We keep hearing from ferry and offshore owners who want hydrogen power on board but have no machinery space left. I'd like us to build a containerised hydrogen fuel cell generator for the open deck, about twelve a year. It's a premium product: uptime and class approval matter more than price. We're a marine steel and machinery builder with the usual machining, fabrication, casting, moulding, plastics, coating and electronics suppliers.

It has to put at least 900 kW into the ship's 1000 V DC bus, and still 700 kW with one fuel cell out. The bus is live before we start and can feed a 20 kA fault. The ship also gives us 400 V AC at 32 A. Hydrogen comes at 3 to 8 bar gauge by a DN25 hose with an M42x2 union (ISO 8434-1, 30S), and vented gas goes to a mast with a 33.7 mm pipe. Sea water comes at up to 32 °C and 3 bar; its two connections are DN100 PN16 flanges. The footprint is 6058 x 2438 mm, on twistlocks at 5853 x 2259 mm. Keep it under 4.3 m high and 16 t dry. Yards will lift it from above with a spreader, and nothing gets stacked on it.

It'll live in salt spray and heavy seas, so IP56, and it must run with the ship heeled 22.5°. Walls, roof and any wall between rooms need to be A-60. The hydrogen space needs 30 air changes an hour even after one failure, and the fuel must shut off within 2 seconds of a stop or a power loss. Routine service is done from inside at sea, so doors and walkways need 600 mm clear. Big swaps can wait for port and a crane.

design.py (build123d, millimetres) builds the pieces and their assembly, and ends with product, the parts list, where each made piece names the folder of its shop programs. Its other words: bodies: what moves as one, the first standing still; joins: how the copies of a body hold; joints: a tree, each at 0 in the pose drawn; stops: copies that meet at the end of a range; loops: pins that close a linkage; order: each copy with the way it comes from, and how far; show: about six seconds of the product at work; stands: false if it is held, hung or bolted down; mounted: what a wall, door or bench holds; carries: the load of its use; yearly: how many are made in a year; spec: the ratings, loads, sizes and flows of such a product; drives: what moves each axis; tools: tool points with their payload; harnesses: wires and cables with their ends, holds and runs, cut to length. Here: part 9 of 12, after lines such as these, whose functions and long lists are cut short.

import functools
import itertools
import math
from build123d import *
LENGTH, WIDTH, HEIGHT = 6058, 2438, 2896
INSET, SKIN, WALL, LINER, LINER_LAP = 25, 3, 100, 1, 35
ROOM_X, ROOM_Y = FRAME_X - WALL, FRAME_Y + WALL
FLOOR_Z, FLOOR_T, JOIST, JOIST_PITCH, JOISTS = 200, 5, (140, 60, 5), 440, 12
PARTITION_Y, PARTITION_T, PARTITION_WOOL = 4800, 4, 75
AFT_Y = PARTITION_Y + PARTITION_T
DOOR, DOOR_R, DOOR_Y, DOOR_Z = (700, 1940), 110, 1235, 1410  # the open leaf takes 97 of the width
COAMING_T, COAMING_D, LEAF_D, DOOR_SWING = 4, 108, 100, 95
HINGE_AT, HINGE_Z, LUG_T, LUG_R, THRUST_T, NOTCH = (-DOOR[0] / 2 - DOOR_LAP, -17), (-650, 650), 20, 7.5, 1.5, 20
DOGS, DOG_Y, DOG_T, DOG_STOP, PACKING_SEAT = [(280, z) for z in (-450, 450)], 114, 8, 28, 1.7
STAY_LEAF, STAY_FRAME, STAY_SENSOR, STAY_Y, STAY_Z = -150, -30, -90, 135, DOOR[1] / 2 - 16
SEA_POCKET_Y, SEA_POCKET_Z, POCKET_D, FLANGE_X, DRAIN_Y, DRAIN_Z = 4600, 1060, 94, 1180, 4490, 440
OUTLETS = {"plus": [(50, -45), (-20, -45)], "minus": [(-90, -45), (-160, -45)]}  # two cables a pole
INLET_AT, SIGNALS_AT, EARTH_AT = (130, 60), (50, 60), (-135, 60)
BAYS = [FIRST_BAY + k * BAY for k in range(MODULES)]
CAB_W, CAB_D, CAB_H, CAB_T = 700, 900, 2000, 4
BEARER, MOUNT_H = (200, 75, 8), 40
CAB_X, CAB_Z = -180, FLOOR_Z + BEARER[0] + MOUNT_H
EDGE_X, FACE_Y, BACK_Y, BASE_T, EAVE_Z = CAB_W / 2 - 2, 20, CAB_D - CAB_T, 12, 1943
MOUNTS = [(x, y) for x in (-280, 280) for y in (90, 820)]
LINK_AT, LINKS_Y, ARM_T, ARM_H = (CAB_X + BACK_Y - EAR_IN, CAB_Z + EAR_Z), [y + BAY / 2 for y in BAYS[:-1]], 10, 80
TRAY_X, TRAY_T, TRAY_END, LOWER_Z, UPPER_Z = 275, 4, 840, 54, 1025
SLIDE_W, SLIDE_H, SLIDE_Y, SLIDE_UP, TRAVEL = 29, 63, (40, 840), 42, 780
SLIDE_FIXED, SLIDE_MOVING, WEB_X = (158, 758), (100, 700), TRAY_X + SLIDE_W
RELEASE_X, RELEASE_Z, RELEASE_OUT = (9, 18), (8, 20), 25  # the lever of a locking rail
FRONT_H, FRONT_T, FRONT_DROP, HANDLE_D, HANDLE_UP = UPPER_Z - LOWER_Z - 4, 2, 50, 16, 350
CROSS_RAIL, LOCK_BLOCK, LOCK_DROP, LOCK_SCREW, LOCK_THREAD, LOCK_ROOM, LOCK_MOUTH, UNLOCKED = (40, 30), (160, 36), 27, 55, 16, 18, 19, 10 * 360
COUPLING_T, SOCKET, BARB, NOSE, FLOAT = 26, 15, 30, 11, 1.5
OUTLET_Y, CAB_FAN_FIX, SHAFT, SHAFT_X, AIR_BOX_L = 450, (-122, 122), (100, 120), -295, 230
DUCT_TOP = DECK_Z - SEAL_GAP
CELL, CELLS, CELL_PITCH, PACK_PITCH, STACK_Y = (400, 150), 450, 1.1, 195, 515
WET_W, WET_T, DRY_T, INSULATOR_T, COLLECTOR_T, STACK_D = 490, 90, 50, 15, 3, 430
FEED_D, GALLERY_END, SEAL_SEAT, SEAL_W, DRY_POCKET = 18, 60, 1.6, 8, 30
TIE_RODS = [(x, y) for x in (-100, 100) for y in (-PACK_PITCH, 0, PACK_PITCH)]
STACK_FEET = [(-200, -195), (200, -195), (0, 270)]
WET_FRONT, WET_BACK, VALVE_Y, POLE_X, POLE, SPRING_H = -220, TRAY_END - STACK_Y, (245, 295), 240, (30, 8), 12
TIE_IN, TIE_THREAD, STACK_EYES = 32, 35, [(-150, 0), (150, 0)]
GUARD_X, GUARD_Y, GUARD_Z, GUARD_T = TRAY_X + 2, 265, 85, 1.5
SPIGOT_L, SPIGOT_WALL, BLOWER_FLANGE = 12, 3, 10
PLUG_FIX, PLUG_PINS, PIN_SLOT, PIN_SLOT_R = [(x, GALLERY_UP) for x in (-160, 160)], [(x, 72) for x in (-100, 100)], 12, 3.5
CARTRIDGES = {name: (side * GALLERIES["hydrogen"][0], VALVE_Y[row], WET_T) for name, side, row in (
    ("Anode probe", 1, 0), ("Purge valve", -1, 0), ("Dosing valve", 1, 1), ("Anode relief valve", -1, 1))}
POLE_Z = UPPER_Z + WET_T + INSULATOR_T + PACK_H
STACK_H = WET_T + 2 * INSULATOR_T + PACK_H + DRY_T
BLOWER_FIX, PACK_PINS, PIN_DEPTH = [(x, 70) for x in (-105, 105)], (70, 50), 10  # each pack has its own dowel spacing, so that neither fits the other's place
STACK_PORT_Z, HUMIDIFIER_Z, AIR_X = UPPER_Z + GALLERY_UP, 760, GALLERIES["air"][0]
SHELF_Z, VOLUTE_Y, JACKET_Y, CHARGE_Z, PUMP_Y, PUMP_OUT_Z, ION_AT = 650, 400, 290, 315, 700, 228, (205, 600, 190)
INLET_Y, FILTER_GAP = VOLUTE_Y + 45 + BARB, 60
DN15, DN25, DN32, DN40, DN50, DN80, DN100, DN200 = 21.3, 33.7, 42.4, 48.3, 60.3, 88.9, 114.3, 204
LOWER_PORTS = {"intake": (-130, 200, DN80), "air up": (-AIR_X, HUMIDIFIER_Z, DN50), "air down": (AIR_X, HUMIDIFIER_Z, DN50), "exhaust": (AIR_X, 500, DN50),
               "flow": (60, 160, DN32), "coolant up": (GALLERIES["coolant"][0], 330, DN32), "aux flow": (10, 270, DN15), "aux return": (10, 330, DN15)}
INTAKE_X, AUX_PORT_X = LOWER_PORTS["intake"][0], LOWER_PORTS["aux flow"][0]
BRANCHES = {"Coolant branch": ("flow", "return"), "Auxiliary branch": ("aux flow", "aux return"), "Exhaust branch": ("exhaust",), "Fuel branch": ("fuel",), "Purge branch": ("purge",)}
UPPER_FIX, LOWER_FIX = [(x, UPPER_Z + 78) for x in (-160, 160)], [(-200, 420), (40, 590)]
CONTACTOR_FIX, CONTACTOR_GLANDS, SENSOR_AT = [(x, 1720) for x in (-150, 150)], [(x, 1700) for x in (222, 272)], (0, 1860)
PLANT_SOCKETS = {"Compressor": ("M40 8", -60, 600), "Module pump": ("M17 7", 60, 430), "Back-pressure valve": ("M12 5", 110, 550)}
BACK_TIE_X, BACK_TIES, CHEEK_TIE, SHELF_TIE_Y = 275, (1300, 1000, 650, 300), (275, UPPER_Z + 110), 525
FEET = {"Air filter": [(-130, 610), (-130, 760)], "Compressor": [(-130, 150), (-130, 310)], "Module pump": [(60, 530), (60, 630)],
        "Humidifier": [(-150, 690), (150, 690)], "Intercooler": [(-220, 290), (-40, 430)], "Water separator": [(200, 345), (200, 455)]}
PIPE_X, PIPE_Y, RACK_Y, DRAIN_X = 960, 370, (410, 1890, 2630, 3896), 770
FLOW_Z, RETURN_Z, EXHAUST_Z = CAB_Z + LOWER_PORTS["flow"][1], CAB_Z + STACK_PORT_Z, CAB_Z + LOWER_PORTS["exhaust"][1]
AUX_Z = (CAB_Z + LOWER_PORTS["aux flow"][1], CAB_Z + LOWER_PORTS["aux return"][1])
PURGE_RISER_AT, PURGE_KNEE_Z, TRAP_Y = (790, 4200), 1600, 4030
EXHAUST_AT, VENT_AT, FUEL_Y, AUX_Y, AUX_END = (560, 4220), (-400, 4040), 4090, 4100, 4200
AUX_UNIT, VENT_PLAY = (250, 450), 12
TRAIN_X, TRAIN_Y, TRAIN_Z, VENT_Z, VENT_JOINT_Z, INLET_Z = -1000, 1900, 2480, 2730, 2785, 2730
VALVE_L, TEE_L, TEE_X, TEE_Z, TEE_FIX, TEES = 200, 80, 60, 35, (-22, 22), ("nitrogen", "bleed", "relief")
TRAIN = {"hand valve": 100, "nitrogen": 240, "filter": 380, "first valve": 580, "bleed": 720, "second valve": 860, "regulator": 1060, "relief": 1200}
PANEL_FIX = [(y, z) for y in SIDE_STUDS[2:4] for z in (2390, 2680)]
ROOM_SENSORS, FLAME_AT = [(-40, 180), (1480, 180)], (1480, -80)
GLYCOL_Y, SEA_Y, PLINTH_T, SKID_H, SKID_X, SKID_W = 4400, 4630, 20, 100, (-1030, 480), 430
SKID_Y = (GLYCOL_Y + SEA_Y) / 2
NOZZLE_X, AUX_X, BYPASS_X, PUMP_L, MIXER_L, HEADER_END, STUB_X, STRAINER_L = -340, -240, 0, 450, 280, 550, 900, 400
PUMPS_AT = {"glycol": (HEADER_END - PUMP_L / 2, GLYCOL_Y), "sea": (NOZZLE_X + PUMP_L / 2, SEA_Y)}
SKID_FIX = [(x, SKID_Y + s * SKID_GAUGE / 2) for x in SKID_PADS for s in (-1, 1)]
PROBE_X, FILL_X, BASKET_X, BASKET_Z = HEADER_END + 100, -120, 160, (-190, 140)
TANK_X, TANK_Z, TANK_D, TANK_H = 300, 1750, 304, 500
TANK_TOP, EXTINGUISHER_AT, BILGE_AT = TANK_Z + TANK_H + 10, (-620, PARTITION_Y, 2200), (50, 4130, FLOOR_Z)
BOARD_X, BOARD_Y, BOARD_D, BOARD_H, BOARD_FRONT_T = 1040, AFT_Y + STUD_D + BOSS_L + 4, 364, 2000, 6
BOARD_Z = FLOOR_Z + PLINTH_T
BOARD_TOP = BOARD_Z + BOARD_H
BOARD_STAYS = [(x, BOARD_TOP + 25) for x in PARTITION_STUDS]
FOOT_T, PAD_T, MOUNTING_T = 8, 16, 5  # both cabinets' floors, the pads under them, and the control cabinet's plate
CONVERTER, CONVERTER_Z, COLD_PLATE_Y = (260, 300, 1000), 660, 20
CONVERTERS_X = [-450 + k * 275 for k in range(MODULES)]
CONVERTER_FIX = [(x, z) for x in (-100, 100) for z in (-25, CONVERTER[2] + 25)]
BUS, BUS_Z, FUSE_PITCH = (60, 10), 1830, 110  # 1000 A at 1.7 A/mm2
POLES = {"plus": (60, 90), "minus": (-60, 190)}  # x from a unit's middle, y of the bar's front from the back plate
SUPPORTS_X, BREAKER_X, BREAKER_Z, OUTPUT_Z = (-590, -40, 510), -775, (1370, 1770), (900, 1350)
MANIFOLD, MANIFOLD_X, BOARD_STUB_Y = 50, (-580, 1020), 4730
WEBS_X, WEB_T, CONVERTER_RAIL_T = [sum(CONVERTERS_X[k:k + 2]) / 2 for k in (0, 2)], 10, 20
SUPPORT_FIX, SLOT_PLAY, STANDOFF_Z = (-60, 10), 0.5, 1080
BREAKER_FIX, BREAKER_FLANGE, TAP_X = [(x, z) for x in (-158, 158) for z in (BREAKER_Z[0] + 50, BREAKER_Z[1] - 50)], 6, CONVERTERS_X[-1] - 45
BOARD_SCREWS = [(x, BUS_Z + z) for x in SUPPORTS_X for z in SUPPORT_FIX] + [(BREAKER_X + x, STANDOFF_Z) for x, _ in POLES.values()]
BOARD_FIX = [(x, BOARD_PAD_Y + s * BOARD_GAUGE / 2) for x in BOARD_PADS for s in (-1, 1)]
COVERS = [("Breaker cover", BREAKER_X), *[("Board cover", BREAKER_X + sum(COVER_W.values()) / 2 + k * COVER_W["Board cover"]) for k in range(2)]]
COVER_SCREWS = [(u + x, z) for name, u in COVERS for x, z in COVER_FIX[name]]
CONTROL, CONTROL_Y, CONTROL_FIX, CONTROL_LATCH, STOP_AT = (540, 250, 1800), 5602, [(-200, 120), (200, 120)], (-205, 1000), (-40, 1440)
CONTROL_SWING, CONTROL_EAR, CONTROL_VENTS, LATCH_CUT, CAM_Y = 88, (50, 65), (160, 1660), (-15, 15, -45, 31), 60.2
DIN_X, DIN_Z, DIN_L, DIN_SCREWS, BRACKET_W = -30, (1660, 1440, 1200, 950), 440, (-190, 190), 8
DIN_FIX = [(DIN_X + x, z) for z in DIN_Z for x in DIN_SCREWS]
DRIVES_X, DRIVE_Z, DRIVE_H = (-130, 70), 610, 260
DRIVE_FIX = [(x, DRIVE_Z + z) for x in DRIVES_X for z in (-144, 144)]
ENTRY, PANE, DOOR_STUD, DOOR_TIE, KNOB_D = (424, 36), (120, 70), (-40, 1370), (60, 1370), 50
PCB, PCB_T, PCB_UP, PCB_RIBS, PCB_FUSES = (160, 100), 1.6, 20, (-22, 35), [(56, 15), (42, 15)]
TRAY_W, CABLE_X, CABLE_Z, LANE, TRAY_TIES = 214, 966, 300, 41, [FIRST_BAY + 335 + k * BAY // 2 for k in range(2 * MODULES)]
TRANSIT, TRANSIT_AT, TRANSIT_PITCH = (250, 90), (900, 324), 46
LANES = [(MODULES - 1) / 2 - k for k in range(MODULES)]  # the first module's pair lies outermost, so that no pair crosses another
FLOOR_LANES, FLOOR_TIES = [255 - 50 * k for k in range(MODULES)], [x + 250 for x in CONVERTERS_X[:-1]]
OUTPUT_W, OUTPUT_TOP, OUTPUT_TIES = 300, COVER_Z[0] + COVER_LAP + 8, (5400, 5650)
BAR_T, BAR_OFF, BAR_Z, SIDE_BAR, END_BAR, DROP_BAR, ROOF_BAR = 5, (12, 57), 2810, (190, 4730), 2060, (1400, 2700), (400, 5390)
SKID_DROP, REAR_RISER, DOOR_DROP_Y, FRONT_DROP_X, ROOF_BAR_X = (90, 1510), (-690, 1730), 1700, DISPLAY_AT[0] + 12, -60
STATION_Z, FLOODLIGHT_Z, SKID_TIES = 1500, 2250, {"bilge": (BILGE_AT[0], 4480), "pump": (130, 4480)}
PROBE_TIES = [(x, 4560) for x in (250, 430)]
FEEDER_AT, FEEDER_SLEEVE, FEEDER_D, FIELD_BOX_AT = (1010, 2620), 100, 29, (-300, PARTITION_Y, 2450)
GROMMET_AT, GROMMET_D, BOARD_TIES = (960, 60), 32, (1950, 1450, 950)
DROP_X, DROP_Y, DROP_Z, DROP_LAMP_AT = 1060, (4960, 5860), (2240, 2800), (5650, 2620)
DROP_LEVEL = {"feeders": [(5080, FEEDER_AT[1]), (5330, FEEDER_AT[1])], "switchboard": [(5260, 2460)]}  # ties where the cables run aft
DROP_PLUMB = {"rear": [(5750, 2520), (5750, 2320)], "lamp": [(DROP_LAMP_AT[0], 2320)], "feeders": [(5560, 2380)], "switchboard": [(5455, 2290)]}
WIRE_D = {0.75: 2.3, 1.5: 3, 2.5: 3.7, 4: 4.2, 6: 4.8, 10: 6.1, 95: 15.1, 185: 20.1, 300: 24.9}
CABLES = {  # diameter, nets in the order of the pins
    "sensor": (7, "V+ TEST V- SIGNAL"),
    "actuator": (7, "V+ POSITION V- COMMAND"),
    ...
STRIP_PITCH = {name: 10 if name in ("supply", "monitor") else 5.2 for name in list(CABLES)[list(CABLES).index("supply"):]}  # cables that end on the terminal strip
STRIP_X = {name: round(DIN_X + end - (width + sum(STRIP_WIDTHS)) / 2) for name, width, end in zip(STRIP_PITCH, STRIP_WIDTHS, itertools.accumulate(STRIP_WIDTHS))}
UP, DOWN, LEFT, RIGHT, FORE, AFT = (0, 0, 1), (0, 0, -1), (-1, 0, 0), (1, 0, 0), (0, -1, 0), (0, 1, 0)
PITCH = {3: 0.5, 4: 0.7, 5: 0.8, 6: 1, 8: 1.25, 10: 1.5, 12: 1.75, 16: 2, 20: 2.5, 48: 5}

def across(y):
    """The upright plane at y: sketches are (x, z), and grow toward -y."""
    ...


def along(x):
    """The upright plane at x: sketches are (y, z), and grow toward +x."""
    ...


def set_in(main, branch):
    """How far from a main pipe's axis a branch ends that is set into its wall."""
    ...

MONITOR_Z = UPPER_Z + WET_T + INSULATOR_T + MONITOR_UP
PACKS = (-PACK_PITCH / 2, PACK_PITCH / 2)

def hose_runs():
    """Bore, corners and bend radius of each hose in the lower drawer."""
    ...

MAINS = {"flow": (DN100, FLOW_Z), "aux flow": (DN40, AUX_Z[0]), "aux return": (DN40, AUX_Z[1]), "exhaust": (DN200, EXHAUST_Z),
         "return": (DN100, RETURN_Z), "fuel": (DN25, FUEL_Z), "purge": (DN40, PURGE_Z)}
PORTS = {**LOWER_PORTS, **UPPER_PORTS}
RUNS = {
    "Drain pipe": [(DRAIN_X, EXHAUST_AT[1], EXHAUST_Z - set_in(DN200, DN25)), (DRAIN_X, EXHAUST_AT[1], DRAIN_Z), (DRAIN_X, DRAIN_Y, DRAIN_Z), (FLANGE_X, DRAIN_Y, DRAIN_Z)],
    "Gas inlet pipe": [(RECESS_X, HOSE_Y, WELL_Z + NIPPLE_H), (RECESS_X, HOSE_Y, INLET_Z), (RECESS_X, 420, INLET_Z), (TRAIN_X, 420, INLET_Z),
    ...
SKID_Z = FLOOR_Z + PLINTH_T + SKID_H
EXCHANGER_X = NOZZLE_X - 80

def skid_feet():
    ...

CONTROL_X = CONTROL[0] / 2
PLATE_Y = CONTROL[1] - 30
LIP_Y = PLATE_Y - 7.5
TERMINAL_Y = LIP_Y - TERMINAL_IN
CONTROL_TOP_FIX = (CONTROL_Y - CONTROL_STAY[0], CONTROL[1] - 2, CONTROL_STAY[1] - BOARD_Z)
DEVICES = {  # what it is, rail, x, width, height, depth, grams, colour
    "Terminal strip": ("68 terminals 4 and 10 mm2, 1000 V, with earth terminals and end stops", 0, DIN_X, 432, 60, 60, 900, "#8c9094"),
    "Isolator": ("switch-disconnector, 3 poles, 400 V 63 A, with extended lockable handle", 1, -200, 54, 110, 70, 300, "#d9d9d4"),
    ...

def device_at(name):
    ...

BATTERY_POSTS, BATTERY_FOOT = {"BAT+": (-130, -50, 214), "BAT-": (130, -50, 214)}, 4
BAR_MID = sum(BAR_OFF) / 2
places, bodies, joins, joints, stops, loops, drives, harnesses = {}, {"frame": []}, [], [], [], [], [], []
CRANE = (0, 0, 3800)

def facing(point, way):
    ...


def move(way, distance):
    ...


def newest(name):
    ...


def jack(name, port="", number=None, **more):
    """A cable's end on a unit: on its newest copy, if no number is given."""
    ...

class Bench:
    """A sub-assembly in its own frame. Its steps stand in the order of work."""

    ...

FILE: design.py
def lay_door(shell, frame, name, panel, number):
    """An insulated leaf that opens outward, with two dogs and a stay."""
    wall, leaf = shell.within(frame), Bench(name, frame, name, 600)
    plate = leaf.put("Door leaf")
    edge = leaf.put("Door edge", way=AFT, weld=plate)
    leaf.put("Door wool", way=AFT)
    inner = leaf.put("Door inner plate", way=AFT, weld=edge)
    sleeves = leaf.put_all("Dog sleeve", [(x, 0, z) for x, z in DOGS], AFT, weld=[plate, inner])
    pins = leaf.step([leaf.copy("Dog stop", facing((x, LEAF_D + 1, z + DOG_STOP), AFT), press=sleeve) for (x, z), sleeve in zip(DOGS, sleeves)], AFT)
    leaf.put("Stay lug", (STAY_LEAF, STAY_Y, STAY_Z - 10), AFT, weld=inner)
    leaf.put_all("Leaf hinge lug", [Pos(*HINGE_AT, z) * Rot(0, 180, 0) for z in HINGE_Z], FORE, weld=plate)
    inside, coaming, undogged = [(0, 200, 0), CRANE], f"Door coaming-{number + 1}", {}
    wall.put_all("Dog wedge", [(DOOR[0] / 2, 0, z) for _, z in DOGS], inside, weld=coaming)
    wall.put("Interlock lug", (0, STAY_Y, STAY_Z + 6), inside, weld=coaming)
    wall.put("Door interlock", (STAY_SENSOR, STAY_Y, STAY_Z + 6), [(0, 0, 20), *inside])
    wall.put("Door seal", way=[(6, 0, 0), (0, -300, 0)], glue=panel)
    wall.fit(leaf, FORE)
    wall.steps[-1]["turn"] = {"at": wall.point((*HINGE_AT, 0)), "axis": DOWN, "angle": 90}  # it is hung open
    wall.put_all("Thrust washer", [(*HINGE_AT, z - LUG_T / 2 - THRUST_T) for z in HINGE_Z], FORE)
    for k, z in enumerate(HINGE_Z):
        wall.put("Hinge pin", (*HINGE_AT, z - 1.5 * LUG_T), [(0, 0, 70), (0, -300, 0)], press=f"Frame hinge lug-{2 * number + k + 1}")
    for k, ((x, z), where) in enumerate(zip(DOGS, ("lower", "upper"))):
        dog = f"{name} {where} dog"
        wall.put("Dog spindle", (x, 0, z), FORE, dog)
        packing = wall.put("Dog packing", facing((x, DOG_Y - PACKING_SEAT, z), AFT), inside, name)
        lever = wall.put("Dog lever", (x, 0, z), inside, dog)
        wall.screws("Nylon nut M10", [(x, DOG_Y + DOG_T, z)], AFT, inside, dog)
        wall.hinge(dog, (x, 0, z), AFT, name, range=[0, 90], holds_by=[packing, lever])
        stops.extend({"joint": dog, "at": angle, "between": [lever, pins[k]]} for angle in (0, 90))
        undogged[dog] = 90
    stay = wall.put("Door stay", Pos(STAY_LEAF, STAY_Y, STAY_Z + 0.5) * Rot(0, 0, 180), inside, f"{name} stay")
    wall.put("Stay pin", (STAY_LEAF, STAY_Y, STAY_Z), [(0, 0, 30), *inside], name)
    pin = wall.put("Stay pin", facing((STAY_FRAME, STAY_Y, STAY_Z + 6), DOWN), [(0, 0, -30), *inside])
    wall.hinge(name, (*HINGE_AT, 0), DOWN, range=[0, DOOR_SWING], after=undogged, holds_by="hand")
    wall.hinge(f"{name} stay", (STAY_LEAF, STAY_Y, STAY_Z), UP, name)
    loops.append({"between": [f"{name} stay", "frame"], "type": "slot", "at": wall.point((STAY_FRAME, STAY_Y, STAY_Z + 3)), "axis": list(UP), "along": wall.vector(RIGHT)})
    stops.append({"joint": name, "at": DOOR_SWING, "between": [stay, pin]})


def lay_mains(shell):
    """Seven mains on four racks, with a branch of each to every module."""
    rack = Bench("pipe rack", (PIPE_X, 0, 0), reach=4500)
    racks = rack.put_all("Pipe rack", [(0, y, 0) for y in RACK_Y], weld="Floor plate-1")
    rack.put("Cable tray", (CABLE_X - PIPE_X, 0, CABLE_Z), AFT, weld=racks)
    names = {"flow": "Coolant flow main", "aux flow": "Auxiliary main", "aux return": "Auxiliary main", "exhaust": "Exhaust main",
             "purge": "Purge main", "return": "Coolant return main", "fuel": "Fuel main"}
    caps = {DN25: "Cap DN25", DN40: "Cap DN40", DN100: "Cap DN100", DN200: "Cap DN200"}
    for port, name in names.items():
        d, z = MAINS[port]
        main = rack.put(name, (0, 0, z), AFT, weld=racks[-1])  # anchored at the last rack, free to grow in the others
        rack.put(caps[d], facing((0, PIPE_Y, z), FORE), FORE, weld=main)
        if port == "exhaust":
            rack.put("Drain trap", (0, TRAP_Y, z + set_in(DN200, DN25)), weld=[main, "Purge main-1"])
        branch = next(branch for branch, ports in BRANCHES.items() if port in ports)
        rack.put_all(branch, [(0, y - PORTS[port][0], z) for y in BAYS], LEFT, weld=main)
    rack.put("Coolant probe", Plane((PROBE_X - PIPE_X, GLYCOL_Y - set_in(DN100, DN25), FLOW_Z), LEFT, FORE), [(0, -100, 0), (-1000, 0, 0)], weld="Coolant flow main-1")
    foot = (EXHAUST_AT[0] - PIPE_X, EXHAUST_AT[1], EXHAUST_Z)
    elbow = rack.put("Exhaust elbow", foot, LEFT, weld="Exhaust main-1")
    rack.put("Exhaust riser", foot, weld=elbow)
    rack.put("Drain pipe", Pos(-PIPE_X, 0, 0) * Pos(*RUNS["Drain pipe"][0]), [(0, 0, -30), (-1000, 0, 0)], weld=[elbow, "Sea pocket plate-1"])
    shell.fit(rack, [(-110, 0, 0), (0, 0, 230), (-390, 0, 0), CRANE])


def lay_drawer(module, name, tray, z):
    """A tray with its front and two telescopic rails; the one toward the front wall has the catch."""
    drawer = Bench(name, module.frame, name, 1200)
    floor = drawer.put(tray, (0, 0, z))
    front = drawer.put("Drawer front", (0, 0, z - FRONT_DROP), FORE, weld=floor)
    drawer.put("Lock block", (0, 0, z), DOWN, weld=[floor, front])
    drawer.put("Drawer handle", (0, 0, z + HANDLE_UP), FORE, weld=front)
    if tray == "Plant tray":
        drawer.put("Plant shelf", weld=[floor, front])
    for side, rail in ((-1, "Slide"), (1, "Locking slide")):
        place = Pos(side * TRAY_X, 0, z + SLIDE_UP) * Rot(0, 90 - 90 * side, 0)
        pair = drawer.step([drawer.copy(f"{rail} outer", place, "frame"), drawer.copy(f"{rail} inner", place)], [(0, FACE_Y + RELEASE_OUT, 0), (side * 1200, 0, 0)])
        drawer.screws("Button screw M8x16", [(side * (TRAY_X - TRAY_T), y, z + SLIDE_UP) for y in SLIDE_MOVING], (-side, 0, 0), [(0, 0, 400), (side * 400, 0, 0)])
    joints.append({"name": name, "type": "slide", "on": "frame", "moves": name, "at": module.point((0, 0, z + SLIDE_UP)), "axis": module.vector(FORE),
                   "range": [0, TRAVEL], "after": {f"{name} lock": UNLOCKED}, "holds_by": pair})
    return drawer


def lay_stack(drawer):
    stack = drawer.within((0, STACK_Y, UPPER_Z))
    stack.put("Wet end plate")
    stack.screws("Bolt M10x25", [(x, y, -TRAY_T) for x, y in STACK_FEET], DOWN)
    stack.put_all("Tie rod", [(x, y, WET_T - TIE_IN) for x, y in TIE_RODS])
    stack.put("Port gasket", (0, 0, WET_T - SEAL_SEAT))
    stack.put("Lower insulator", (0, 0, WET_T))
    foot, head = WET_T + INSULATOR_T, POLE_Z - UPPER_Z
    stack.put("Bridge collector", (0, 0, foot - COLLECTOR_T))
    for pack, y in zip(("Cell pack", "Reversed cell pack"), PACKS):
        stack.put(pack, (0, y, foot))
    stack.put_all("Pole collector", [Pos(0, y, head) * Rot(0, 0, turn) for y, turn in zip(PACKS, (0, 180))])
    stack.put("Upper insulator", (0, 0, head))
    stack.put("Dry end plate", (0, 0, head + INSULATOR_T))
    stack.put_all("Pole bar", [(x, 0, head) for x in (-POLE_X, POLE_X)], AFT)
    stack.screws("Bar bolt M8x25", [(x, y, head + INSULATOR_T) for x in (-POLE_X, POLE_X) for y in PACKS], UP)
    stack.put("Stack guard")
    stack.put_all("Spring nut", [(x, y, STACK_H + GUARD_T) for x, y in TIE_RODS])
    stack.put("Hydrogen blower", (0, WET_FRONT - GUARD_T, 0), [(0, -20, 0), (0, 0, 1200)])
    stack.screws("Bolt M8x25", [(x, WET_FRONT - GUARD_T - BLOWER_FLANGE, z) for x, z in BLOWER_FIX], FORE, [(0, 0, 1200)])
    for name, at in CARTRIDGES.items():
        stack.put(name, at, [(0, 0, 50), (0, 600, 0)])
    drawer.put("Stack plug plate", way=AFT)
    drawer.screws("Cap screw M8x16", [(x, TRAY_END + 4, UPPER_Z + z) for x, z in PLUG_FIX], AFT)
    plate = functools.partial(jack, "Stack plug plate")
    cheek = drawer.hold((TRAY_T - TRAY_X, *CHEEK_TIE), AFT, RIGHT, tie=newest("Stack tray"))
    drawer.harness("blower", ("small drive", jack("Hydrogen blower"), cheek, plate("blower")))
    drawer.harness("fore cell monitor", ("node", jack("Cell pack"), (232, STACK_Y + 55, MONITOR_Z), plate("fore pack")))
    drawer.harness("aft cell monitor", ("node", jack("Reversed cell pack"), plate("aft pack")))
    for unit, kind in (("Dosing valve", "actuator"), ("Purge valve", "actuator"), ("Anode probe", "node")):
        drawer.harness(unit.lower(), (kind, plate(unit), jack(unit)))


def lay_plant(drawer, number):
    """Air path: filter, compressor, intercooler, humidifier; back from the stack through the valve and the separator."""
    def bolt_down(name, z, then=None):
        drawer.screws("Bolt M8x16", [(x, y, z - TRAY_T) for x, y in FEET[name]], DOWN, then)
    left, right = (-700, 0, 0), (700, 0, 0)
    air_filter = drawer.put("Air filter", way=[(0, -25, 0), (0, 0, 90), left])
    bolt_down("Air filter", LOWER_Z)
    intake = drawer.put("Intake hose", (INTAKE_X, INLET_Y - BARB + 5, LOWER_PORTS["intake"][1]), [(0, -30, 0), left], clamp=air_filter)
    compressor, _ = drawer.unit(f"compressor {number}", "Compressor", "Compressor wheel", (0, 0, 0), [(0, -27, 0), (0, 0, 130), left],
                                (INTAKE_X, 0, LOWER_PORTS["intake"][1]), AFT, (2.4, 600000), clamp=intake)
    bolt_down("Compressor", LOWER_Z)
    pump = drawer.put("Module pump", way=[(0, 0, 90), right])
    bolt_down("Module pump", LOWER_Z)
    drawer.put("Charge hose", crimp=compressor)
    drawer.put("Jacket link hose", crimp=compressor)
    cooler = drawer.put("Intercooler")
    bolt_down("Intercooler", SHELF_Z, [(0, 40, 0), left])
    separator = drawer.put("Water separator")
    bolt_down("Water separator", SHELF_Z, [right])
    drawer.put("Cooler hose", way=AFT, crimp=cooler)
    drawer.put("Back-pressure valve", (AIR_X, 480.5, HUMIDIFIER_Z), AFT)
    humidifier = drawer.put("Humidifier", way=AFT)
    bolt_down("Humidifier", SHELF_Z, [right])
    drawer.put("Jacket feed hose", way=AFT, crimp=compressor)
    drawer.put("Suction hose", way=AFT, crimp=pump)
    drawer.put("Jacket return hose", way=[(0, 0, -27), right], crimp=cooler)
    drawer.put("Delivery hose", way=[(0, 0, 30), right], crimp=pump)
    drawer.put("Exhaust hose", way=[(0, 0, -30), right], crimp=separator)
    drawer.put("Ion exchanger", ION_AT, [(0, 0, 20), right])
    plug = drawer.put("Plant plug plate", way=AFT)
    for (x, z), way in zip(LOWER_FIX, (left, right)):
        drawer.screws("Bolt M8x16", [(x, TRAY_END - TRAY_T, z)], FORE, [way])
    far_ends = {"Charge hose": cooler, "Jacket link hose": cooler, "Cooler hose": humidifier}
    joins.extend([f"{name}-{number}", far_ends.get(name, plug), "crimp"] for name in hose_runs())
    shelf = drawer.hold((PLANT_SOCKETS["Compressor"][1], SHELF_TIE_Y, SHELF_Z - TRAY_T), AFT, DOWN, tie=newest("Plant shelf"))
    for unit, kind, *way in (("Compressor", "large drive", shelf), ("Module pump", "small drive"), ("Back-pressure valve", "node")):
        drawer.harness(unit.lower(), (kind, jack("Plant plug plate", unit), *way, jack(unit)))


def lay_module(shell, number, y):
    module = Bench(f"module {number}", Pos(CAB_X, y, CAB_Z) * Rot(0, 0, -90))
    base = module.put("Cabinet base")
    halves = module, module.within(Pos(0, FACE_Y + BACK_Y, 0) * Rot(0, 0, 180))
    sides = [half.put("Cabinet side", weld=base) for half in halves]
    module.put_all("Cross rail", [(0, FACE_Y + CROSS_RAIL[0] / 2, z - LOCK_DROP) for z in (LOWER_Z, UPPER_Z)], FORE, weld=sides)
    back = module.put("Cabinet back", across(CAB_D), AFT, weld=[base, *sides])
    cap = module.put("Cabinet cap", weld=[back, *sides])
    duct = module.put("Outlet duct", (0, OUTLET_Y, CAB_H), weld=cap)
    foot = (SHAFT_X, CAB_D + SHAFT[1] / 2, LOWER_PORTS["intake"][1])
    box = module.put("Air box", foot, AFT, weld=back)
    shaft = module.put("Air shaft", foot, AFT, weld=[box, back])
    module.put("Air box end", Plane((SHAFT_X + AIR_BOX_L, *foot[1:]), AFT, RIGHT), AFT, weld=box)
    for name, port in (("Air riser", "air up"), ("Air riser", "air down"), ("Coolant riser", "coolant up")):
        module.put(name, (LOWER_PORTS[port][0], BACK_Y, LOWER_PORTS[port][1]), AFT, weld=back)
    module.put_all("Vibration mount", MOUNTS, DOWN)
    for name, fixings in (("Stack socket plate", UPPER_FIX), ("Plant socket plate", LOWER_FIX), ("Contactor box", CONTACTOR_FIX)):
        module.put(name, way=FORE)
        module.screws("Bolt M8x16", [(x, CAB_D, z) for x, z in fixings], AFT)
    module.put("Hydrogen sensor", Plane((SENSOR_AT[0], BACK_Y, SENSOR_AT[1]), RIGHT, FORE), [(0, -20, 0), (0, 0, -30), (0, -1000, 0)])
    module.unit(f"cabinet fan {number}", "Cabinet fan case", "Cabinet fan rotor", (0, OUTLET_Y, CAB_H - 2), [(0, 0, -200), (0, -1000, 0)], drive=(0.19, 18000))
    module.screws("Button screw M6x10", [(x, OUTLET_Y, CAB_H) for x in CAB_FAN_FIX], UP)
    junction, inside = functools.partial(jack, "Contactor box"), module.ties(back, (BACK_TIE_X, BACK_Y, 0), UP, FORE)
    for kind in ("small drive", "stack signals"):
        module.harness(kind, (kind, junction(kind), jack("Stack socket plate", kind)))
    module.harness("plant feed", ("plant feed", junction("plant"), *map(inside, BACK_TIES[:2]), jack("Plant socket plate")))
    module.harness("fan", ("actuator", junction("fan"), jack("Cabinet fan case")))
    module.harness("hydrogen sensor", ("sensor", junction("sensor"), jack("Hydrogen sensor")))
    upper = lay_drawer(module, f"stack drawer {number}", "Stack tray", UPPER_Z)
    lay_stack(upper)
    lower = lay_drawer(module, f"plant drawer {number}", "Plant tray", LOWER_Z)
    lay_plant(lower, number)
    for drawer, z in ((lower, LOWER_Z), (upper, UPPER_Z)):
        lock, head = f"{drawer.name} lock", (0, 0, z - LOCK_DROP)
        module.fit(drawer, FORE)
        module.put("Lock screw", facing(head, FORE), FORE, lock)
        joints.append({"name": lock, "type": "screw", "on": "frame", "moves": lock, "at": module.point(head), "axis": module.vector(FORE), "pitch": PITCH[12],
                       "range": [0, UNLOCKED], "comes_out": True})  # it leaves the cross rail's thread, and stays with the drawer
    for half in halves:
        half.screws("Cap screw M8x12", [(WEB_X + CAB_T, v, z + SLIDE_UP) for v in SLIDE_FIXED for z in (LOWER_Z, UPPER_Z)], RIGHT)
    module.put("Duct seal", (0, OUTLET_Y, DUCT_TOP - CAB_Z), glue=duct)
    module.put("Shaft seal", (*foot[:2], DUCT_TOP - CAB_Z), glue=shaft)
    shell.fit(module, [(-220, 0, 0), CRANE])
    front, rear = ([(CAB_X + v, y - x, CAB_Z - MOUNT_H - BEARER[2]) for x, v in MOUNTS[k::2]] for k in (0, 1))
    shell.screws("Bolt M12x20", front, DOWN, [(-250, 0, 0), CRANE])
    shell.screws("Bolt M12x20", rear, DOWN, [(-300, 0, 0), (0, 4400 - y, 0), CRANE])


def lay_cooling(shell):
    """Glycol from the modules passes the mixing valve and the exchanger to the pump; sea water comes through the strainer and its own pump."""
    skid = Bench("cooling skid")
    skid.put("Skid base", (0, SKID_Y, SKID_Z - SKID_H))
    exchanger = skid.put("Heat exchanger", (EXCHANGER_X, SKID_Y, SKID_Z))

    def coupled(before, x, y, z, *after):
        return skid.put("Pipe coupling", (x, y, z), RIGHT, clamp=[before, *after])

    def follows(coupling, copy):
        joins.append([coupling, copy, "clamp"])
        return copy

    delivery, toward_exchanger = coupled(exchanger, NOZZLE_X, SEA_Y, FLOW_Z), Pos(*PUMPS_AT["sea"], FLOW_Z) * Rot(0, 0, 180)
    sea_pump = follows(delivery, skid.unit("sea pump", "Pump case", "Pump rotor", toward_exchanger, [(70, 0, 0), CRANE], drive=(18, 17400))[0])
    x = NOZZLE_X + PUMP_L
    suction = follows(coupled(sea_pump, x, SEA_Y, FLOW_Z), skid.put("Sea suction spool", (x, SEA_Y, FLOW_Z), RIGHT))
    strainer = skid.put("Sea strainer", (STUB_X - STRAINER_L, SEA_Y, FLOW_Z), RIGHT, weld=suction)
    skid.put("Strainer leg", (STUB_X - STRAINER_L + BASKET_X, SEA_Y, FLOOR_Z), DOWN, weld=[strainer, "Floor plate-1"])
    coupled(strainer, STUB_X, SEA_Y, FLOW_Z, "Sea stub-1")
    loop = Bench("mixing loop")
    mixing = loop.put("Mixing spool", (NOZZLE_X, GLYCOL_Y, FLOW_Z))
    loop.put("Drain coupling", facing((FILL_X, GLYCOL_Y, FLOW_Z - set_in(DN100, DN25)), DOWN), DOWN, weld=mixing)
    bypass = loop.put("Bypass pipe", (BYPASS_X, GLYCOL_Y, FLOW_Z + set_in(DN100, DN50)), weld=mixing)
    valve, _ = loop.unit("mixing valve", "Mixing valve body", "Mixing valve shoe", (BYPASS_X, GLYCOL_Y, RETURN_Z), axis=AFT, drive=(40, 3), more={"range": [0, 90]}, weld=bypass)
    cooler = loop.put("Cooler spool", (NOZZLE_X, GLYCOL_Y, RETURN_Z), LEFT, weld=valve)
    hot = loop.put("Return spool", (BYPASS_X + MIXER_L / 2, GLYCOL_Y, RETURN_Z), RIGHT, weld=valve)
    tank = loop.put("Stand pipe", (TANK_X, GLYCOL_Y, RETURN_Z + set_in(DN100, DN40)), weld=hot)
    for name, z in (("Tank end", 0), ("Tank shell", 5), ("Tank end", 5 + TANK_H), ("Tank filler", 10 + TANK_H)):
        tank = loop.put(name, (TANK_X, GLYCOL_Y, TANK_Z + z), weld=tank)
    coupled(exchanger, NOZZLE_X, GLYCOL_Y, FLOW_Z, mixing)
    coupled(exchanger, NOZZLE_X, GLYCOL_Y, RETURN_Z, cooler)
    skid.fit(loop, [(40, 0, 0), (0, -900, 0)])
    inlet = coupled(mixing, HEADER_END - PUMP_L, GLYCOL_Y, FLOW_Z)
    glycol_pump = follows(inlet, skid.unit("glycol pump", "Pump case", "Pump rotor", (*PUMPS_AT["glycol"], FLOW_Z), [(40, 0, 0), (0, -900, 0)], drive=(18, 17400))[0])
    coupled(glycol_pump, HEADER_END, GLYCOL_Y, FLOW_Z, "Coolant flow main-1")
    coupled(hot, HEADER_END, GLYCOL_Y, RETURN_Z, "Coolant return main-1")
    outlet = follows(coupled(exchanger, NOZZLE_X, SEA_Y, RETURN_Z), skid.put("Sea outlet spool", (NOZZLE_X, SEA_Y, RETURN_Z), RIGHT))
    coupled(outlet, STUB_X, SEA_Y, RETURN_Z, "Sea stub-2")
    skid.screws("Bolt M12x25", [(x, y, SKID_Z - 6) for x, y in skid_feet()], DOWN)
    shell.fit(skid, [(-40, 0, 0), CRANE])
    for x, y in SKID_FIX:
        shell.screws("Bolt M12x20", [(x, y, SKID_Z - SKID_H + 6)], UP)
    shell.put("Tank bracket", (TANK_X, GLYCOL_Y, TANK_TOP), weld=["Tank end-2", "Partition-1"])
    for name, unit, z, spool_copy, main in zip(("Auxiliary suction pipe", "Auxiliary return pipe"), ("Auxiliary pump", "Balancing valve"), AUX_Z, (mixing, cooler), (1, 2)):
        link = shell.put("Auxiliary link", (AUX_UNIT[1], AUX_Y, z), [(-120, 0, 0), CRANE], weld=f"Auxiliary main-{main}")
        run = shell.put(name, RUNS[name][0], [(0, -30, 0), CRANE], weld=spool_copy)
        shell.put(unit, Pos(AUX_UNIT[0], AUX_Y, z) * Rot(180 * (main == 1), 0, 0), weld=[link, run])


def lay_gas(shell):
    """Hand valve, nitrogen port, filter, double block and bleed, regulator and relief, welded into one train."""
    train = Bench("gas train", (TRAIN_X, TRAIN_Y, TRAIN_Z), reach=1600)
    upright, last, tops = Pos(0, 0, TEE_Z + VALVE_L / 2) * Plane.YZ.location, [], []
    for station, y in TRAIN.items():
        place = Pos(0, y, 0)
        if station in TEES:
            last = train.put("Gas tee", place, weld=last)
        elif station == "hand valve":
            last, _ = train.unit("gas hand valve", "Hand valve body", "Hand valve ball", place, more={"range": [0, 90]})
        elif station.endswith("valve"):
            last, _ = train.unit(f"gas {station}", "Gas valve body", "Gas valve ball", place * Rot(0, 0, 180 * ("first" in station)), drive=(30, 6), more={"range": [0, 90]}, weld=last)
        else:
            last = train.put(f"Gas {station}", place, weld=last)
        if station == "nitrogen":
            train.put("Nitrogen port", (0, y, TEE_Z), weld=last)
        elif station == "bleed":
            tops.append(train.unit("gas bleed valve", "Gas valve body", "Gas valve ball", place * upright, drive=(30, 6), turned=Rot(0, 0, -90), more={"range": [0, 90]}, weld=last)[0])
        elif station == "relief":
            tops.append(train.put("Relief valve", place * upright, weld=last))
    train.put("Gas panel", along(-TEE_X - 4), LEFT)
    train.screws("Bolt M8x16", [(-TEE_X - 4, TRAIN[tee], z) for tee in TEES for z in TEE_FIX], LEFT)
    train.put_all("Hydrogen sensor", [Plane((-TEE_X, *p), way, RIGHT) for p, way in zip(ROOM_SENSORS, (UP, AFT))], RIGHT)
    train.put("Flame detector", Plane((-TEE_X, *FLAME_AT), AFT, RIGHT), RIGHT)
    inward = [(200, 0, 0), CRANE]
    shell.fit(train, inward)
    shell.screws("Bolt M10x25", [(TRAIN_X - TEE_X, y, z) for y, z in PANEL_FIX], RIGHT, inward)
    shell.put("Gas inlet pipe", RUNS["Gas inlet pipe"][0], [(150, 0, 0), (0, 100, 0), CRANE], weld=["Inlet nipple-1", "Hand valve body-1"])
    shell.put("Gas feed pipe", RUNS["Gas feed pipe"][0], [(30, 0, 0), CRANE], weld=[last, "Fuel main-1"])
    vent = shell.put("Vent pipe", RUNS["Vent pipe"][0], weld=[*tops, "Purge main-1"])
    shell.put("Cap DN40", facing(RUNS["Vent pipe"][0], FORE), weld=vent)
    shell.put("Vent union", (*VENT_AT, VENT_JOINT_Z), weld=vent)


def lay_switchboard(shell):
    """Each converter feeds both bars through a fuse; the bars end on the main breaker."""
    board = Bench("switchboard", (0, BOARD_Y, 0), reach=1000)
    floor = board.put("Board floor", (0, 0, FLOOR_Z + PAD_T))
    back = board.put("Board back", across(0), FORE, weld=floor)
    board.put_all("Converter rail", [across(-4).location * Pos(0, CONVERTER_Z + z) for _, z in CONVERTER_FIX[:2]], FORE, weld=back)
    board.put("Breaker pad", across(-4).location * Pos(BREAKER_X, 0), FORE, weld=back)
    stubs = []
    for name, z in zip(("Flow manifold", "Return manifold"), AUX_Z):
        middle = -4 - MANIFOLD / 2
        tube = board.put(name, (0, middle, z), FORE, weld=back)
        board.put("Manifold end", Plane((MANIFOLD_X[1], middle, z), AFT, RIGHT), FORE, weld=tube)
        stubs.append(board.put("Manifold stub", (PIPE_X, BOARD_STUB_Y - BOARD_Y, z), FORE, weld=[tube, "Partition-1"]))
    casing = board.put("Board casing", way=AFT, weld=[floor, back])
    board.put_all("Board web", map(along, WEBS_X), AFT, weld=[floor, back, casing])
    board.put("Board front", across(BOARD_D), AFT, weld=[floor, casing])
    board.put("Grommet", (*GROMMET_AT, BOARD_TOP), snap=casing)
    board.put_all("Converter", [(x, 0, CONVERTER_Z) for x in CONVERTERS_X], AFT)
    board.screws("Bolt M10x20", [(u + x, 4, CONVERTER_Z + z) for u in CONVERTERS_X for x, z in CONVERTER_FIX], AFT)
    board.put_all("Bar support", [(x, 0, BUS_Z) for x in SUPPORTS_X], AFT)
    board.unit("main breaker", "Breaker case", "Breaker handle", (BREAKER_X, 0, 0), AFT, (0, BOARD_D, sum(BREAKER_Z) / 2), AFT, (20, 90), more={"range": [0, 90]})
    board.screws("Bolt M8x20", [(BREAKER_X + x, BREAKER_FLANGE, z) for x, z in BREAKER_FIX], AFT)
    outputs, front = [BREAKER_X + x for x, _ in POLES.values()], POLES["plus"][1]
    board.put_all("Standoff insulator", [(x, 0, STANDOFF_Z) for x in outputs], AFT)
    board.screws("Bolt M8x20", [(x, -4, z) for x, z in BOARD_SCREWS], FORE)
    for x, y in POLES.values():
        board.put("Bus bar", across(y).location * Pos(x, BUS_Z), [(0, 0, 70), (0, 600, 0)])
        board.put_all("Fuse", [(u + x, y, BUS_Z - FUSE_PITCH / 2) for u in CONVERTERS_X], AFT)
        board.screws("Bar bolt M10x20", [(u + x, y + 6, z) for u in CONVERTERS_X for z in (BUS_Z, BUS_Z - FUSE_PITCH)], AFT)
        board.screws("Bar bolt M12x25", [(BREAKER_X + x, y, BUS_Z)], AFT)
        board.put("Tap fuse", (TAP_X + x, y, BUS_Z), AFT)
    board.put_all("Output bar", [across(front).location * Pos(x, 0) for x in outputs], AFT)
    board.screws("Bar bolt M12x25", [(x, front, OUTPUT_Z[1] - 25) for x in outputs], AFT)
    board.screws("Bolt M8x25", [(x, front, STANDOFF_Z) for x in outputs], AFT)
    board.put("Output entry", (BREAKER_X, BOARD_D, 0), [(0, 0, 15), (0, 600, 0)])
    shell.fit(board, [(0, 220, 0), CRANE])
    shell.screws("Bolt M10x25", [(x, BOARD_Y, z) for x, z in BOARD_STAYS], AFT, [(0, 200, 0), CRANE])
    for x, y in BOARD_FIX:
        shell.screws("Bolt M12x20", [(x, BOARD_Y + y, BOARD_Z + 4)], UP, [(0, 0, 280), (0, 450 - y, 0), CRANE])
    for k, (z, stub) in enumerate(zip(AUX_Z, stubs)):
        shell.put("Converter hose", (PIPE_X, AUX_END, z), [(-100, 0, 0), (0, 50, 0), (-500, 0, 0), CRANE], weld=[stub, f"Auxiliary main-{k + 1}"])

def lay_controls(shell):
    box = Bench("control cabinet", CONTROL_AT, reach=800)
    foot = box.put("Control end", (0, 0, PAD_T - PLINTH_T))
    casing = box.put("Control casing", way=AFT, weld=foot)
    top = box.put("Control top", (0, 0, CONTROL[2] - 4), weld=casing)
    plate = box.put("Mounting plate", way=FORE, weld=casing)
    box.put("Latch keeper", (2 - CONTROL_X, CAM_Y - 20.2, CONTROL_LATCH[1]), FORE, weld=casing)
    box.put("Entry plate", (DIN_X, TERMINAL_Y, CONTROL[2]), snap=top)
    rails = box.put_all("DIN rail", [(DIN_X, PLATE_Y, z) for z in DIN_Z], FORE)
    box.put_all("Pump drive", [(x, PLATE_Y, DRIVE_Z) for x in DRIVES_X], FORE)
    box.screws("Button screw M5x8", [(x, PLATE_Y - 1, z) for x, z in DIN_FIX + DRIVE_FIX], FORE)
    box.put("Wiring duct", (0, PLATE_Y, 0), FORE, glue=plate)
    for name, (_, row, x, *_) in DEVICES.items():
        box.put(name, (x, LIP_Y, DIN_Z[row]), FORE, snap=rails[row])
    for row in range(1, len(DIN_Z)):  # the terminal strip has end stops of its own
        sides = [x + side * (w + BRACKET_W) / 2 for _, on, x, w, *_ in DEVICES.values() if on == row for side in (-1, 1)]
        for side, x in ((-1, min(sides)), (1, max(sides))):
            off_the_end = move(RIGHT, DIN_X + side * (DIN_L + BRACKET_W + 2) / 2 - x)
            box.put("End bracket", (x, LIP_Y, DIN_Z[row]), [off_the_end, move(FORE, box.reach)], clamp=rails[row])
    box.put("Safety board", across(LIP_Y - PCB_UP).location * Pos(*device_at("Board carrier")), FORE, snap="Board carrier-1")
    shell.fit(box, [(-300, 0, 0), CRANE])
    room, inward = shell.within(CONTROL_AT), [(0, -400, 0), CRANE]
    room.put("Backup battery", (0, CONTROL_FIX[0][1], 4), inward)
    room.screws("Bolt M12x25", [(x, y, 4 + BATTERY_FOOT) for x, y in CONTROL_FIX], UP, inward)
    room.screws("Bolt M10x20", [CONTROL_TOP_FIX], FORE, inward)


def lay_covers(shell):
    """The switchboard's covers and the control cabinet's door go on when the cables are in."""
    covers = shell.within((0, BOARD_Y + BOARD_D, 0))
    covers.step([covers.copy(name, (x, 0, 0)) for name, x in COVERS], [(0, 54, 0), CRANE])
    covers.screws("Button screw M6x10", [(x, 2, z) for x, z in COVER_SCREWS], AFT, [(0, 150, 0), CRANE])
    room, door = shell.within(CONTROL_AT), Bench("control door", CONTROL_AT, "control door", 400)
    x, z = device_at("Isolator")
    handle = room.put("Isolator handle", (x, LIP_Y, z), [(0, -400, 0), CRANE], "isolator")
    room.hinge("isolator", (x, LIP_Y, z), AFT, range=[0, 90], holds_by=["Isolator-1", handle])
    leaf = door.put("Control door")
    pivot = (CONTROL_X + 8, -20)
    for z in (250, CONTROL[2] - 250):
        door.step([door.copy("Barrel hinge pin", (*pivot, z), "frame", weld="Control casing-1"), door.copy("Barrel hinge eye", (*pivot, z), weld=leaf)], RIGHT)
    door.put("Earth stud", facing((DOOR_STUD[0], -18, DOOR_STUD[1]), AFT), AFT, weld=leaf)
    door.put("Tie saddle", Plane((DOOR_TIE[0], -18, DOOR_TIE[1]), RIGHT, AFT), AFT, weld=leaf)
    door.put("Monitor window", across(-15).location * Pos(*device_at("Insulation monitor")), AFT, glue=leaf)
    door.put("Stop button", facing((STOP_AT[0], -20, STOP_AT[1]), FORE), FORE)
    door.put("Button nut", facing((STOP_AT[0], -18, STOP_AT[1]), AFT), AFT)
    room.fit(door, [(0, -400, 0), CRANE])
    latch = room.within(Pos(CONTROL_LATCH[0], -20, CONTROL_LATCH[1]) * Rot(0, -90, 0))  # its cam goes in through the cut-out, then behind the keeper
    latch.body = door.body
    latch.unit("control door latch", "Latch housing", "Latch handle", (0, 0, 0), [(0, 0, -30), (0, -300, 0), move(RIGHT, CRANE[2])], axis=AFT, more={"range": [0, 90]}, weld=leaf)
    room.hinge("control door", (*pivot, 0), UP, range=[0, CONTROL_SWING], after={"control door latch": 90}, holds_by="hand")


def lay_outlets(shell):
    """The ship's sockets in the rear pocket, and two cables a pole to them from the output bars."""
    pocket, inward = shell.within(GLAND_FACE), [(0, 0, 200), (0, CRANE[2], 0)]
    outlets = OUTLETS["plus"] + OUTLETS["minus"]
    for name, several in (("Power socket", outlets), ("Supply inlet", [INLET_AT]), ("Signal socket", [SIGNALS_AT])):
        pocket.put_all(name, [facing((x, z, 0), DOWN) for x, z in several], DOWN)
    pocket.put_all("Socket nut", [(x, z, WALL - POCKET_D) for x, z in (*outlets, INLET_AT)], inward)
    pocket.screws("Bolt M12x40", [(*EARTH_AT, WALL - POCKET_D)], UP, inward)  # earth stud
    pocket.screws("Nut M12", [(*EARTH_AT, 0)], DOWN)
    bridge = shell.put("Output bridge", (BREAKER_X, 0, FLOOR_Z), weld="Floor plate-1")
    front, z = BOARD_Y + POLES["plus"][1], OUTPUT_Z[0] + 20
    for k, (pole, net) in enumerate(zip(POLES, ("OUT+", "OUT-"))):
        x = BREAKER_X + POLES[pole][0]
        shell.screws("Bar bolt M12x40", [(x, front, z)], AFT, [(0, 500, 0), CRANE])
        shell.screws("Nut M12", [(x, front - BUS[1], z)], FORE, [(0, -10, 0), (0, 0, -100), (0, 510, 0), CRANE])
        ties = list(map(shell.ties(bridge, (x, 0, OUTPUT_TOP), AFT, UP), OUTPUT_TIES))
        lugs = [shell.lug("Bar bolt M12x40", (x, y, z), axis, DOWN, under, mm2=300) for under, y, axis in (("head", front, AFT), ("nut", front - BUS[1], FORE))]
        entry = shell.hold((x, BOARD_Y + BOARD_D - BOARD_FRONT_T / 2, OUTPUT_TOP + WIRE_D[300]), AFT, by="Output entry-1")
        shell.harness(f"output {pole}", *[(net, lug, entry, *ties, jack("Power socket", number=2 * k + n)) for n, lug in enumerate(lugs, 1)])


def lay_cable_ways(shell):
    """Bars under the ceiling and down the walls; they go in after the heavy units."""
    def bar(name, at, way, off, wall, clear=170):
        shell.put(name, Plane(at, way, Vector(way).cross(Vector(off))), [move(off, clear), CRANE], weld=wall)
    wall, middle = ROOM_X - LINER, sum(DROP_BAR) / 2
    bar("End bar", (SKID_DROP[0], PARTITION_Y, SKID_DROP[1]), UP, FORE, "Partition-1", 20)
    bar("End bar", (REAR_RISER[0], LENGTH - ROOM_Y - LINER, REAR_RISER[1]), UP, FORE, "Rear liner-1")
    bar("Drop bar", (-wall, DOOR_DROP_Y, middle), UP, RIGHT, "Door wall liner-1")
    bar("Drop bar", (FRONT_DROP_X, ROOM_Y + LINER, middle), UP, AFT, "Front liner-1", 100)
    shell.put("Drop plate", way=[(-300, 0, 0), CRANE], weld="Control wall liner-1")
    shell.put("Field box", FIELD_BOX_AT, weld="Partition-1")
    for y, off, beam, clear in ((ROOM_Y, AFT, "End header-1", 300), (PARTITION_Y, FORE, "Partition-1", 100), (LENGTH - ROOM_Y, FORE, "End header-2", 300)):
        bar("End bar", (0, y, BAR_Z), RIGHT, off, beam, clear)
    for side, name in ((-1, "Door"), (1, "Sea")):
        bar("Side bar", (side * wall, sum(SIDE_BAR) / 2, BAR_Z), AFT, (-side, 0, 0), f"{name} wall liner-1")
    for name, z, face in (("Stop station", STATION_Z, -1), ("Floodlight", FLOODLIGHT_Z, 1)):
        shell.put(name, Plane((BAR_MID - wall, DOOR_DROP_Y + face * BAR_T / 2, z), UP, (0, face, 0)), [(0, face * 20, 0), (300, 0, 0), CRANE])
    shell.put("Floodlight", Plane((DROP_X, *DROP_LAMP_AT), DOWN, LEFT), [(-300, 0, 0), CRANE])


def wire_modules(shell):
    """Each module's poles and its bond run down its back, along the tray and over the switchboard's floor to its converter.

    They lie ready before it comes; the ties of its back and of the tray are threaded on the bench."""
    for k, (bay, lane, floor_lane, x) in enumerate(zip(BAYS, LANES, FLOOR_LANES, CONVERTERS_X)):
        module, (u, z) = f"@module {k + 1}", CONTACTOR_FIX[1]
        back = [shell.hold((CAB_X + CAB_D, bay - BACK_TIE_X, CAB_Z + up), UP, RIGHT, tie=f"Cabinet back-{k + 1}", after=f"Shaft seal-{k + 1}") for up in BACK_TIES]
        tray = shell.ties("Cable tray-1", (CABLE_X + lane * LANE, 0, CABLE_Z + 3), AFT, UP, after="Drain pipe-1")
        floor = shell.ties("Board floor-1", (0, BOARD_Y + floor_lane, BOARD_Z + 4), RIGHT, UP)
        transit = shell.hold((TRANSIT_AT[0] + lane * TRANSIT_PITCH, AFT_Y + 30, TRANSIT_AT[1]), AFT, by="Cable transit-1")
        way = [*back, (CABLE_X + lane * LANE / 2 - 70, bay - 130, CABLE_Z + 145), *map(tray, TRAY_TIES[2 * k:]), transit, *map(floor, FLOOR_TIES[k:][::-1])]
        shell.harness(f"module {k + 1} power",
                      *[(net, jack("Contactor box", pole, k + 1, after=module), *way, jack("Converter", pole, k + 1)) for pole, net in zip(POLES, ("STACK+", "STACK-"))],
                      ("BOND", shell.lug("Bolt M8x16", (CAB_X + CAB_D, bay - u, CAB_Z + z), RIGHT, DOWN, mm2=95, after=module), *way, jack("Converter", "bond", k + 1)),
                      after="@control cabinet")
    for k, y in enumerate(LINKS_Y, 1):
        tie = shell.hold((ROOM_X - LINER - BAR_MID, y, BAR_Z - BAR_T / 2), AFT, DOWN, tie="Side bar-2")
        up, down = ((PIPE_X + 20, y + side * 250, 2420) for side in (1, -1))
        shell.harness(f"module {k} bus", ("modules", jack("Contactor box", "bus out", k + 1), up, tie, down, jack("Contactor box", "bus in", k)))
        shell.harness(f"converter {k} bus", ("converters", jack("Converter", "bus out", k + 1), jack("Converter", "bus in", k)))
    flank = [shell.hold((CONVERTERS_X[0] - CONVERTER[0] / 2, BOARD_Y + 235, CONVERTER_Z + z), UP, LEFT, by="glue", on="Converter-1") for z in (120, 420)]
    shell.harness("breaker release", ("converters", jack("Converter", "bus out", 1), (CONVERTERS_X[0] - 125, BOARD_Y + 250, CONVERTER_Z - 150), *flank, jack("Breaker case")))


def from_strip(shell, name):
    """A field cable's start: its terminals, and its membrane in the entry plate."""
    box, x = shell.within(CONTROL_AT), STRIP_X[name]
    return [box.end("Terminal strip-1", "ferrule", (x, TERMINAL_Y, DIN_Z[0] + DEVICES["Terminal strip"][4] / 2), UP, name, CABLES[name][1], RIGHT, pitch=STRIP_PITCH[name]),
            box.hold((x, TERMINAL_Y, CONTROL[2]), UP, by="Entry plate-1")]


def drop(shell, group):
    """The ties of a group of cables on the drop plate, from the control cabinet outward."""
    return [shell.hold((DROP_X, *p), way, LEFT, tie="Drop plate-1") for table, way in ((DROP_PLUMB, UP), (DROP_LEVEL, AFT)) for p in table.get(group, [])[::-1]]


def wire_feeders(shell):
    """From the control cabinet to the lamp, the switchboard, and through the partition to pumps, field box and modules."""
    shell.harness("electrical room lamp", ("aft lamp", *from_strip(shell, "aft lamp"), *drop(shell, "lamp"), jack("Floodlight")))
    down = [*drop(shell, "switchboard"), (DROP_X - 30, BOARD_Y + 130, BOARD_TOP + 175), shell.hold((GROMMET_AT[0], BOARD_Y + GROMMET_AT[1], BOARD_TOP), UP, by="Grommet-1")]
    back, monitor = shell.ties("Board back-1", (GROMMET_AT[0], BOARD_Y, 0), UP, AFT), from_strip(shell, "monitor")
    shell.harness("switchboard controls",
                  ("converters", *from_strip(shell, "converters"), *down, *map(back, BOARD_TIES), (CONVERTERS_X[-1] + 160, BOARD_Y + 200, CONVERTER_Z - 170), jack("Converter", "bus in")),
                  *[(net, *monitor, *down, jack("Tap fuse", number=n)) for n, net in enumerate(("DC+", "DC-"), 1)])
    y, under = PARTITION_Y - BAR_MID, BAR_Z - BAR_T / 2
    out = [*drop(shell, "feeders"), shell.hold((FEEDER_AT[0], AFT_Y + 30, FEEDER_AT[1]), AFT, by="Feeder transit-1")]
    beam, sea_wall = shell.ties("End bar-4", (0, y, under), RIGHT, DOWN), shell.ties("Side bar-2", (ROOM_X - LINER - BAR_MID, 0, under), AFT, DOWN)
    right, left = (shell.ties("End bar-1", (SKID_DROP[0] + side * BAR_T / 2, y, 0), UP, (side, 0, 0)) for side in (1, -1))
    base = {name: shell.hold((*at, SKID_Z), AFT, UP, tie="Skid base-1") for name, at in SKID_TIES.items()}
    over = [*out, (FEEDER_AT[0] - 130, y - 95, FEEDER_AT[1] + 70), beam(620), beam(400)]
    pumps = [*over, *map(right, (2450, 2100, 1750, 1400))]
    shell.harness("feeders", *[(name, *from_strip(shell, name), *way) for name, way in {
        "sea pump": [*pumps, (SKID_DROP[0] - 15, y - 70, 1300), (-170, SEA_Y + 10, 1280), jack("Pump case", number=1)],
        "glycol pump": [*pumps, (340, GLYCOL_Y + 170, 1260), jack("Pump case", number=2)],
        "auxiliary pump": [*pumps, right(1000), right(600), base["pump"], (110, AUX_Y + 130, 440), jack("Auxiliary pump")],
        "field": [*over, beam(20), jack("Field box", "trunk")],
        "modules": [*out, sea_wall(4420), sea_wall(4030), (PIPE_X + 20, BAYS[-1] + 120, 2420), jack("Contactor box", "bus in")]}.items()])
    box, signals = functools.partial(jack, "Field box"), list(map(left, (2000, 1780, 1430, 1100, 800)))
    shell.harness("extinguisher", ("actuator", box("release"), jack("Extinguisher")))
    shell.harness("tank level", ("sensor", box("level"), jack("Tank filler")))
    shell.harness("skid", ("actuator", box("mixer"), *signals[:2], jack("Mixing valve body")),
                  ("sensor", box("bilge"), *signals, base["bilge"], jack("Bilge switch")),
                  ("sensor", box("coolant"), *signals, (SKID_DROP[0] - 10, y - 10, 520), *[shell.hold((*at, SKID_Z), RIGHT, UP, tie="Skid base-1") for at in PROBE_TIES], jack("Coolant probe")))
